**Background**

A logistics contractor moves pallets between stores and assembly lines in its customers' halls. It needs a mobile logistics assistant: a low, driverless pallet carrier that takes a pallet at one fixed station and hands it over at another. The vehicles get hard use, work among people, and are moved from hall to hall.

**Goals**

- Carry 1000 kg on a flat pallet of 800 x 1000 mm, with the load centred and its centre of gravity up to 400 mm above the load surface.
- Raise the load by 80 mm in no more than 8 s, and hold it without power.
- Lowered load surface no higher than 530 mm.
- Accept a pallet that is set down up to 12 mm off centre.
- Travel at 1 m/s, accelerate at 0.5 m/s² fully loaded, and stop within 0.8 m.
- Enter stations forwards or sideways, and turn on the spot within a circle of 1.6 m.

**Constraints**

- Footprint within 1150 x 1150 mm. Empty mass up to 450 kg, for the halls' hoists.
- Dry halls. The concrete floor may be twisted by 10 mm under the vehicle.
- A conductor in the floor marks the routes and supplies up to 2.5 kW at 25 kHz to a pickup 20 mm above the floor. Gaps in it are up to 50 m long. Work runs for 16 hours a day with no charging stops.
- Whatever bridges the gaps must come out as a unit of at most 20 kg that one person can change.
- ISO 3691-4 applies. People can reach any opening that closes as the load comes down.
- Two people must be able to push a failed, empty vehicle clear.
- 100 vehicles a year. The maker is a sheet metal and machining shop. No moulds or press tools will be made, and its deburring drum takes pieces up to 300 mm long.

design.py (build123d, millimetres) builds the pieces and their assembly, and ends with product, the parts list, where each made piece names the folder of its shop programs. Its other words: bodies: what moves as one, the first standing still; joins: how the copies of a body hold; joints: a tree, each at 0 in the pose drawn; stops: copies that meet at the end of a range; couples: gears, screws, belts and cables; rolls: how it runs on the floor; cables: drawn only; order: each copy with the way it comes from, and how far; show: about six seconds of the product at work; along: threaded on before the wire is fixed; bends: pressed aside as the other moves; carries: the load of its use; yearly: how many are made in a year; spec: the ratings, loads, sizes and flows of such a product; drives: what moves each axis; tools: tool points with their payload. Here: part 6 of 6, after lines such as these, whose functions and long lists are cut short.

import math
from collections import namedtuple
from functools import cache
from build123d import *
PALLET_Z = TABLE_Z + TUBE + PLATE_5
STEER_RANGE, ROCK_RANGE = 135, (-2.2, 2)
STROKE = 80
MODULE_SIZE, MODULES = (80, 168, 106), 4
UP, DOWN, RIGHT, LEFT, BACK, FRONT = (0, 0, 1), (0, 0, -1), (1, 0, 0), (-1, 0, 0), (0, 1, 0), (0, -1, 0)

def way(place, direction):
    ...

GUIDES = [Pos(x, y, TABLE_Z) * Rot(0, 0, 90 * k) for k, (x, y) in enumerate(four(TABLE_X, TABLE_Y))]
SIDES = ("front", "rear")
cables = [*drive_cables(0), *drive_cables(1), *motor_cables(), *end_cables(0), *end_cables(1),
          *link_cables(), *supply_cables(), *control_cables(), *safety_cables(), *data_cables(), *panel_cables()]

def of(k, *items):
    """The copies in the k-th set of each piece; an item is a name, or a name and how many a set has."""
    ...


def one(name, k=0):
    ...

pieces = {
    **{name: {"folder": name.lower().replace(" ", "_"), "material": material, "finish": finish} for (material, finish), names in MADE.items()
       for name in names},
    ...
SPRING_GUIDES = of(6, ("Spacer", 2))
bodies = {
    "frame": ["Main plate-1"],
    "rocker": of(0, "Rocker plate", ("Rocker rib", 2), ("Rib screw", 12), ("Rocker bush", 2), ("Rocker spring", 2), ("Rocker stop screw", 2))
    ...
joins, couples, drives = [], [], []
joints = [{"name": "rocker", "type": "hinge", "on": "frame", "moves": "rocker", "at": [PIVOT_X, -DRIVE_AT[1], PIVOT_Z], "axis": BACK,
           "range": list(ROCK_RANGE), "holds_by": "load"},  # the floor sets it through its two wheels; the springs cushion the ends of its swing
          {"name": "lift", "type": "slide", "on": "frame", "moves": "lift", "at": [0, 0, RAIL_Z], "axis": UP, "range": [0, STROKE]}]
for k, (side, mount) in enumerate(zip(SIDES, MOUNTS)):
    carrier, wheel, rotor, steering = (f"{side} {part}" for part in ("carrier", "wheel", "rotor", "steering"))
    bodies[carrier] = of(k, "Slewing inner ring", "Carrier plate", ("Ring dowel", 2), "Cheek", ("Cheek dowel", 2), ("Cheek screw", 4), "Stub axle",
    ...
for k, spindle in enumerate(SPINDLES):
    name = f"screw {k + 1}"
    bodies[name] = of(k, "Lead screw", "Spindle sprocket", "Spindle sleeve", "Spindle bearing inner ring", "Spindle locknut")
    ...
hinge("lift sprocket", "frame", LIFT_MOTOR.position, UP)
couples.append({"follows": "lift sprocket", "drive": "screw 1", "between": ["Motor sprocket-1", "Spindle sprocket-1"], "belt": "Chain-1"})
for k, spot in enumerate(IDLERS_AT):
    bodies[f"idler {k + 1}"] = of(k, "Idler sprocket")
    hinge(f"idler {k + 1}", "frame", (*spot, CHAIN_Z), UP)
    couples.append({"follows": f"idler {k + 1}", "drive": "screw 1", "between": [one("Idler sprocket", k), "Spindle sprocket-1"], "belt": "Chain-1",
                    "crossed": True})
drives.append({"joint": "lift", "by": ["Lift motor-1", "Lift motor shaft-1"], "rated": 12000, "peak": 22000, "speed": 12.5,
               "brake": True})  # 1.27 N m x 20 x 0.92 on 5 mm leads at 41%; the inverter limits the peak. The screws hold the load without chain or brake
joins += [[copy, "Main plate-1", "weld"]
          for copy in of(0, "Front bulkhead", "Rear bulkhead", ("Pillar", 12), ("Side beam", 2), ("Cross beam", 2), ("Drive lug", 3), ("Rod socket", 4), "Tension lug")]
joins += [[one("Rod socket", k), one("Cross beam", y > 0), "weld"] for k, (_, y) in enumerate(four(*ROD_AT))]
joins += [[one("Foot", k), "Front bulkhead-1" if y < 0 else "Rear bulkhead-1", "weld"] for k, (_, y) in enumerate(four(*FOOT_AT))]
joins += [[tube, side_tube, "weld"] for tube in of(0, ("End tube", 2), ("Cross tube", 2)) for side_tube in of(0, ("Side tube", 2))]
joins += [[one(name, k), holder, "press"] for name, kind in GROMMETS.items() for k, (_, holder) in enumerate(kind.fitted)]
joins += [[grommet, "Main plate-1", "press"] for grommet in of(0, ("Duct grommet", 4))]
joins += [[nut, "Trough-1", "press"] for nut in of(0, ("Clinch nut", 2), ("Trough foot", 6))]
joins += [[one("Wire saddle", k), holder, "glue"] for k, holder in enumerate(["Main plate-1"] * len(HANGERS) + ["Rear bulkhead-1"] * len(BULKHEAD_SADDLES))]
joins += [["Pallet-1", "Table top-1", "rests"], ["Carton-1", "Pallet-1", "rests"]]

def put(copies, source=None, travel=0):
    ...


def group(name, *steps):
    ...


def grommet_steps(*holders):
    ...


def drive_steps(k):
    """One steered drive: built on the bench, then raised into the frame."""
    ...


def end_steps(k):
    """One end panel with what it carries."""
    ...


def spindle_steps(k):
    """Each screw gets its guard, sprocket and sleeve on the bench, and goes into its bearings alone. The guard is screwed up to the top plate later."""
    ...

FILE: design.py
# In service the drawer and the switchgear are reached at the side covers, and controls, fuses, lift motor and chain under the deck, which slides out
# between the rails. The chain opens at its connecting link, and the old one draws the new one round; the screws hold the table meanwhile.
order = [
    # Welded frame
    group("frame", put("Main plate-1"), put(of(0, ("Drive lug", 3)), DOWN, 20), put(of(0, ("Side beam", 2)), UP, 20), put(of(0, ("Cross beam", 2)), UP, 70),
          put(of(0, "Front bulkhead", "Rear bulkhead"), DOWN, 70), put(of(0, ("Foot", 4)), DOWN, 30), put(of(0, ("Pillar", 12)), DOWN, 180),
          put(of(0, ("Weld nut", 4), ("Rod socket", 4), "Tension lug"), UP, 70)),
    put("@frame"),
    *grommet_steps("Main plate-1", *of(0, "Front bulkhead", "Rear bulkhead", ("Side beam", 2), ("Cross beam", 2))), put(of(0, ("Duct grommet", 4)), UP, 70),
    put(of(0, ("Pivot lug", 2)), DOWN, 180), put(of(0, ("Pivot screw", 4)), UP, 80),
    put(of(0, ("Idler stud", 2)), UP, 70), put(of(0, ("Stud washer", 2)), DOWN, 180), put(of(0, ("Idler screw", 2)), DOWN, 200),
    put(of(0, ("Guide rod", 4)), UP, 70), put(of(0, ("Rod washer", 4)), DOWN, 190), put(of(0, ("Rod screw", 4)), DOWN, 220),
    put(of(0, ("Eye bolt", 4)), UP, 100), put(of(0, ("Eye nut", 4)), DOWN, 190),
    *[group(f"switch {k}", put(of(k, "Switch bracket")), put(of(k, "Limit switch"), FRONT, 60), put(one("Switch nut", 2 * k), BACK, 20),
            put(one("Switch nut", 2 * k + 1), FRONT, 50)) for k in (0, 1)],
    put("@switch 0", UP, 70), put("@switch 1", DOWN, 180), put(of(0, ("Switch screw", 2)), UP, 80), put(of(1, ("Switch screw", 2)), DOWN, 180),
    put(of(0, ("Wire saddle", 7)), DOWN, 180), put(["Wire saddle-8", "Wire saddle-9"], BACK, 420), put("Earth lug-1", FRONT, 10), put("Earth screw-1", FRONT, 20),
    # Supply and switchgear, built on the base plate
    group("trough", put("Trough-1"), put(of(0, ("Clinch nut", 2)), DOWN, 10), put(of(0, ("Trough foot", 6)), UP, 60)),
    group("switchgear", put("Switchgear plate-1"), put("Drawer socket-1", LEFT, 20), put(of(1, ("Plug screw", 2)), RIGHT, 30),
          put(of(0, "Disconnect", ("Contactor", 2), "Precharge unit"), UP, 120), put(of(0, ("Device screw", 8)), UP, 120)),
    group("base", put("Base plate-1"), put("Pickup-1", DOWN, 30), put(of(0, ("Pickup screw", 4)), DOWN, 30), put(of(0, ("Pickup nut", 4)), UP, 20),
          put("@trough", UP, 30), put(of(0, ("Trough screw", 6)), DOWN, 30), put("@switchgear", UP, 60), put(of(0, ("Switchgear screw", 4)), DOWN, 30),
          put(of(0, "Supply converter", "Control battery"), UP, 60), put(of(0, ("Floor screw", 6)), DOWN, 30)),
    put("@base", DOWN, 130), put(of(0, ("Base screw", 16)), DOWN, 30),
    # Running gear
    put("Drive plate-1", UP, 80), put(of(0, ("Drive plate screw", 3)), UP, 80), *grommet_steps("Drive plate-1"),
    group("rocker", put("Rocker plate-1"), put(of(1, ("Weld nut", 4)), UP, 20), put(of(0, ("Rocker rib", 2)), DOWN, 20), put(of(0, ("Rib screw", 12)), UP, 30),
          put("Rocker bush-1", FRONT, 25), put("Rocker bush-2", BACK, 25), put(SPRING_GUIDES, UP, 20), put(of(0, ("Rocker stop screw", 2)), UP, 40),
          put(of(0, ("Rocker spring", 2)), UP, 40), *grommet_steps("Rocker plate-1")),
    put("@rocker", UP, 130), put("Rocker pin-1", BACK, 400), put("Keeper plate-1", DOWN, 30), put(of(0, ("Keeper screw", 2)), BACK, 80),
    *drive_steps(0), *drive_steps(1),
    put(of(0, ("Spring bracket", 2)), UP, 60), put(of(0, ("Angle screw", 2)), RIGHT, 120), put(of(1, ("Angle screw", 2)), LEFT, 120),
    # Lift drive
    put(of(0, ("Screw housing", 4)), UP, 90), *[put(of(k, "Spindle bearing inner ring", "Spindle bearing outer ring"), UP, 90) for k in range(4)],
    put(of(0, ("Housing cover", 4)), UP, 60), put(of(0, ("Housing screw", 16)), UP, 80), *[step for k in range(4) for step in spindle_steps(k)],
    put(of(1, ("Spacer", 4)), UP, 70),
    group("lift drive", put("Motor plate-1"), put(of(0, "Lift motor", "Lift motor shaft"), DOWN, 40), put(of(2, ("Gearhead screw", 4)), UP, 50),
          put("Motor sprocket-1", UP, 30), put("End washer-3", UP, 10), put("Shaft screw-3", UP, 20)),
    put("@lift drive", UP, 250), put(of(0, ("Slot washer", 4)), UP, 50), put(of(0, ("Slot screw", 4)), UP, 80),
    group("jack", put("Jack screw-1"), put("Jack nut-1", FRONT, 40)), put("@jack", BACK, 40),
    *[step for k in (0, 1) for step in (put(of(k, "Idler sleeve", "Idler sprocket"), UP, 50), put(one("End washer", 3 + k), UP, 20),
                                        put(one("Shaft screw", 3 + k), UP, 30))],
    put(of(0, ("Chain guide", 3)), UP, 70), put(of(0, ("Chain guide screw", 6)), UP, 70),
    {"put": ["Chain-1"], "in_place": "wound"},  # with the four nuts level: laid round the sprockets, closed with its link, tensioned by the jack screw
    # Controls, panels and inverters
    put(of(0, "Vehicle controller", "Safety controller", "Gyro"), UP, 70), put(of(0, ("Control screw", 6)), UP, 70),
    put(of(0, ("Standoff", 4)), UP, 70), put("Distribution board-1", UP, 60), put(of(0, ("Board screw", 4)), UP, 60),
    *end_steps(0), *end_steps(1),
    *[put(of(k, "Inverter", "Inverter display", "Inverter terminals", "Motor plug"), UP, 90) for k in range(5)], put(of(0, ("Inverter screw", 10)), UP, 90),
    # Energy drawer
    group("drawer", put("Drawer base-1"), put("Middle wall-1", UP, 20), *[put(of(k, "Capacitor module"), UP, 130) for k in range(MODULES)],
          put("End wall-1", RIGHT, 30), put(of(0, ("Tie rod", 4)), RIGHT, 420), put(of(0, ("Tie nut", 4)), RIGHT, 20), put(of(1, ("Tie nut", 4)), LEFT, 20),
          put("Store converter-1", UP, 130), put(of(0, ("Drawer screw", 8)), DOWN, 30), put("Drawer plug-1", RIGHT, 20),
          put(of(0, ("Plug screw", 2)), RIGHT, 50)),
    put("@drawer", LEFT, 720), put(of(0, ("Lock screw", 2)), UP, 250),
    *[step for k, out in enumerate((RIGHT, LEFT)) for step in (put(of(k, "Side cover"), out, 30), put(of(k, ("Cover screw", 4)), out, 40))],
    *grommet_steps("Side cover-2"),
    # Deck, rails and table
    *[group(f"top {k}", put(of(k, "Top plate")), *grommet_steps(*of(k, "Top plate")), put(of(k, ("Lift pad", 6), "Switching mat"), UP, 10)) for k in (0, 1)],
    put("@top 0", UP, 170), put("@top 1", UP, 170), put(of(0, ("Top screw", 16), ("Guard screw", 8)), UP, 170),
    group("flag rail", put("Lift rail-2"), put("Limit flag-1", DOWN, 130), put("Flag screw-1", UP, 40)),
    put("Lift rail-1", UP, 170), put("@flag rail", UP, 270), put(of(0, ("Nut screw", 8)), UP, 40),
    put(of(0, ("Ball bushing", 4)), UP, 150), put(of(0, ("Bushing screw", 16)), UP, 140),
    put(of(0, ("Stop disc", 4)), UP, 20), put(of(0, ("Disc screw", 4)), UP, 30), put("Deck-1", UP, 160), put(of(0, ("Deck screw", 8)), UP, 170),
    put(of(0, ("Post", 4), ("Column", 4)), UP, 140), *grommet_steps(*of(0, ("Post", 4))),
    group("table", put(of(0, ("Side tube", 2))), put(of(0, ("Cross tube", 2)), UP, 50), put("End tube-1", FRONT, 20), put("End tube-2", BACK, 20),
          put(["Tube cap-1", "Tube cap-4"], RIGHT, 40), put(["Tube cap-2", "Tube cap-3"], LEFT, 40), put(of(0, ("Top nut", 8)), UP, 20),
          *[put(of(k, ("Guide nut", 2)), out, 20) for k, out in enumerate((RIGHT, LEFT, FRONT, BACK))]),
    put("@table", UP, 20), put(of(0, ("Tie screw", 8)), UP, 190), put("Table top-1", UP, 20), put(of(0, ("Table screw", 8)), UP, 20),
    put(of(0, ("Corner guide", 4)), UP, 70),
    *[put(one("Guide screw", 2 * k + i), way(guide, out), 20) for k, guide in enumerate(GUIDES) for i, out in enumerate((FRONT, RIGHT))],
    put("Pallet-1", UP, 40), put("Carton-1", UP, 20)]

product = {
    "name": "Mobile logistics assistant", "yearly": 100, "pieces": pieces, "bodies": bodies, "joins": joins, "joints": joints, "couples": couples,
    "drives": drives,
    "stops": [{"joint": "lift", "at": 0, "between": ["Lift rail-1", "Lift pad-1"]},
              {"joint": "lift", "at": STROKE, "between": ["Ball bushing-1", "Stop disc-1"]},
              *[{"joint": "rocker", "at": at, "between": of(k, "Rocker stop screw", "Spring bracket")} for k, at in enumerate(ROCK_RANGE)]],
    "bends": [of(k, "Rocker spring", "Spring bracket") for k in (0, 1)],
    "rolls": {"along": FRONT, "wheels": [[f"{side} {wheel}", one(tyre, k)] for k, side in enumerate(SIDES)
                                         for wheel, tyre in (("wheel", "Tyre"), ("castor wheel", "Castor wheel"))]},
    "tools": [{"on": "Table top-1", "at": [0, 0, PALLET_Z], "payload_kg": 1000}],
    "carries": [{"on": ["Table top-1"], "newtons": 9810}],
    "spec": {"size": [1023, 1037, None], "grams": 383000, "volts": 360, "watts": 2500},  # the frame is 1000 x 1000; mass without pallet and carton
    "cables": cables, "order": order,
    "show": [{"move": {"lift": STROKE}, "seconds": 1.5}, {"light": True, "seconds": 0.3}, {"move": {"roll": 600}, "seconds": 1.5},
             {"move": {"front steering": 90, "rear steering": 90, "front castor": 90, "rear castor": 90}, "seconds": 1},
             {"move": {"front steering": 0, "rear steering": 0, "front castor": 0, "rear castor": 0}, "seconds": 1}, {"move": {"lift": 0}, "seconds": 1.2}]}
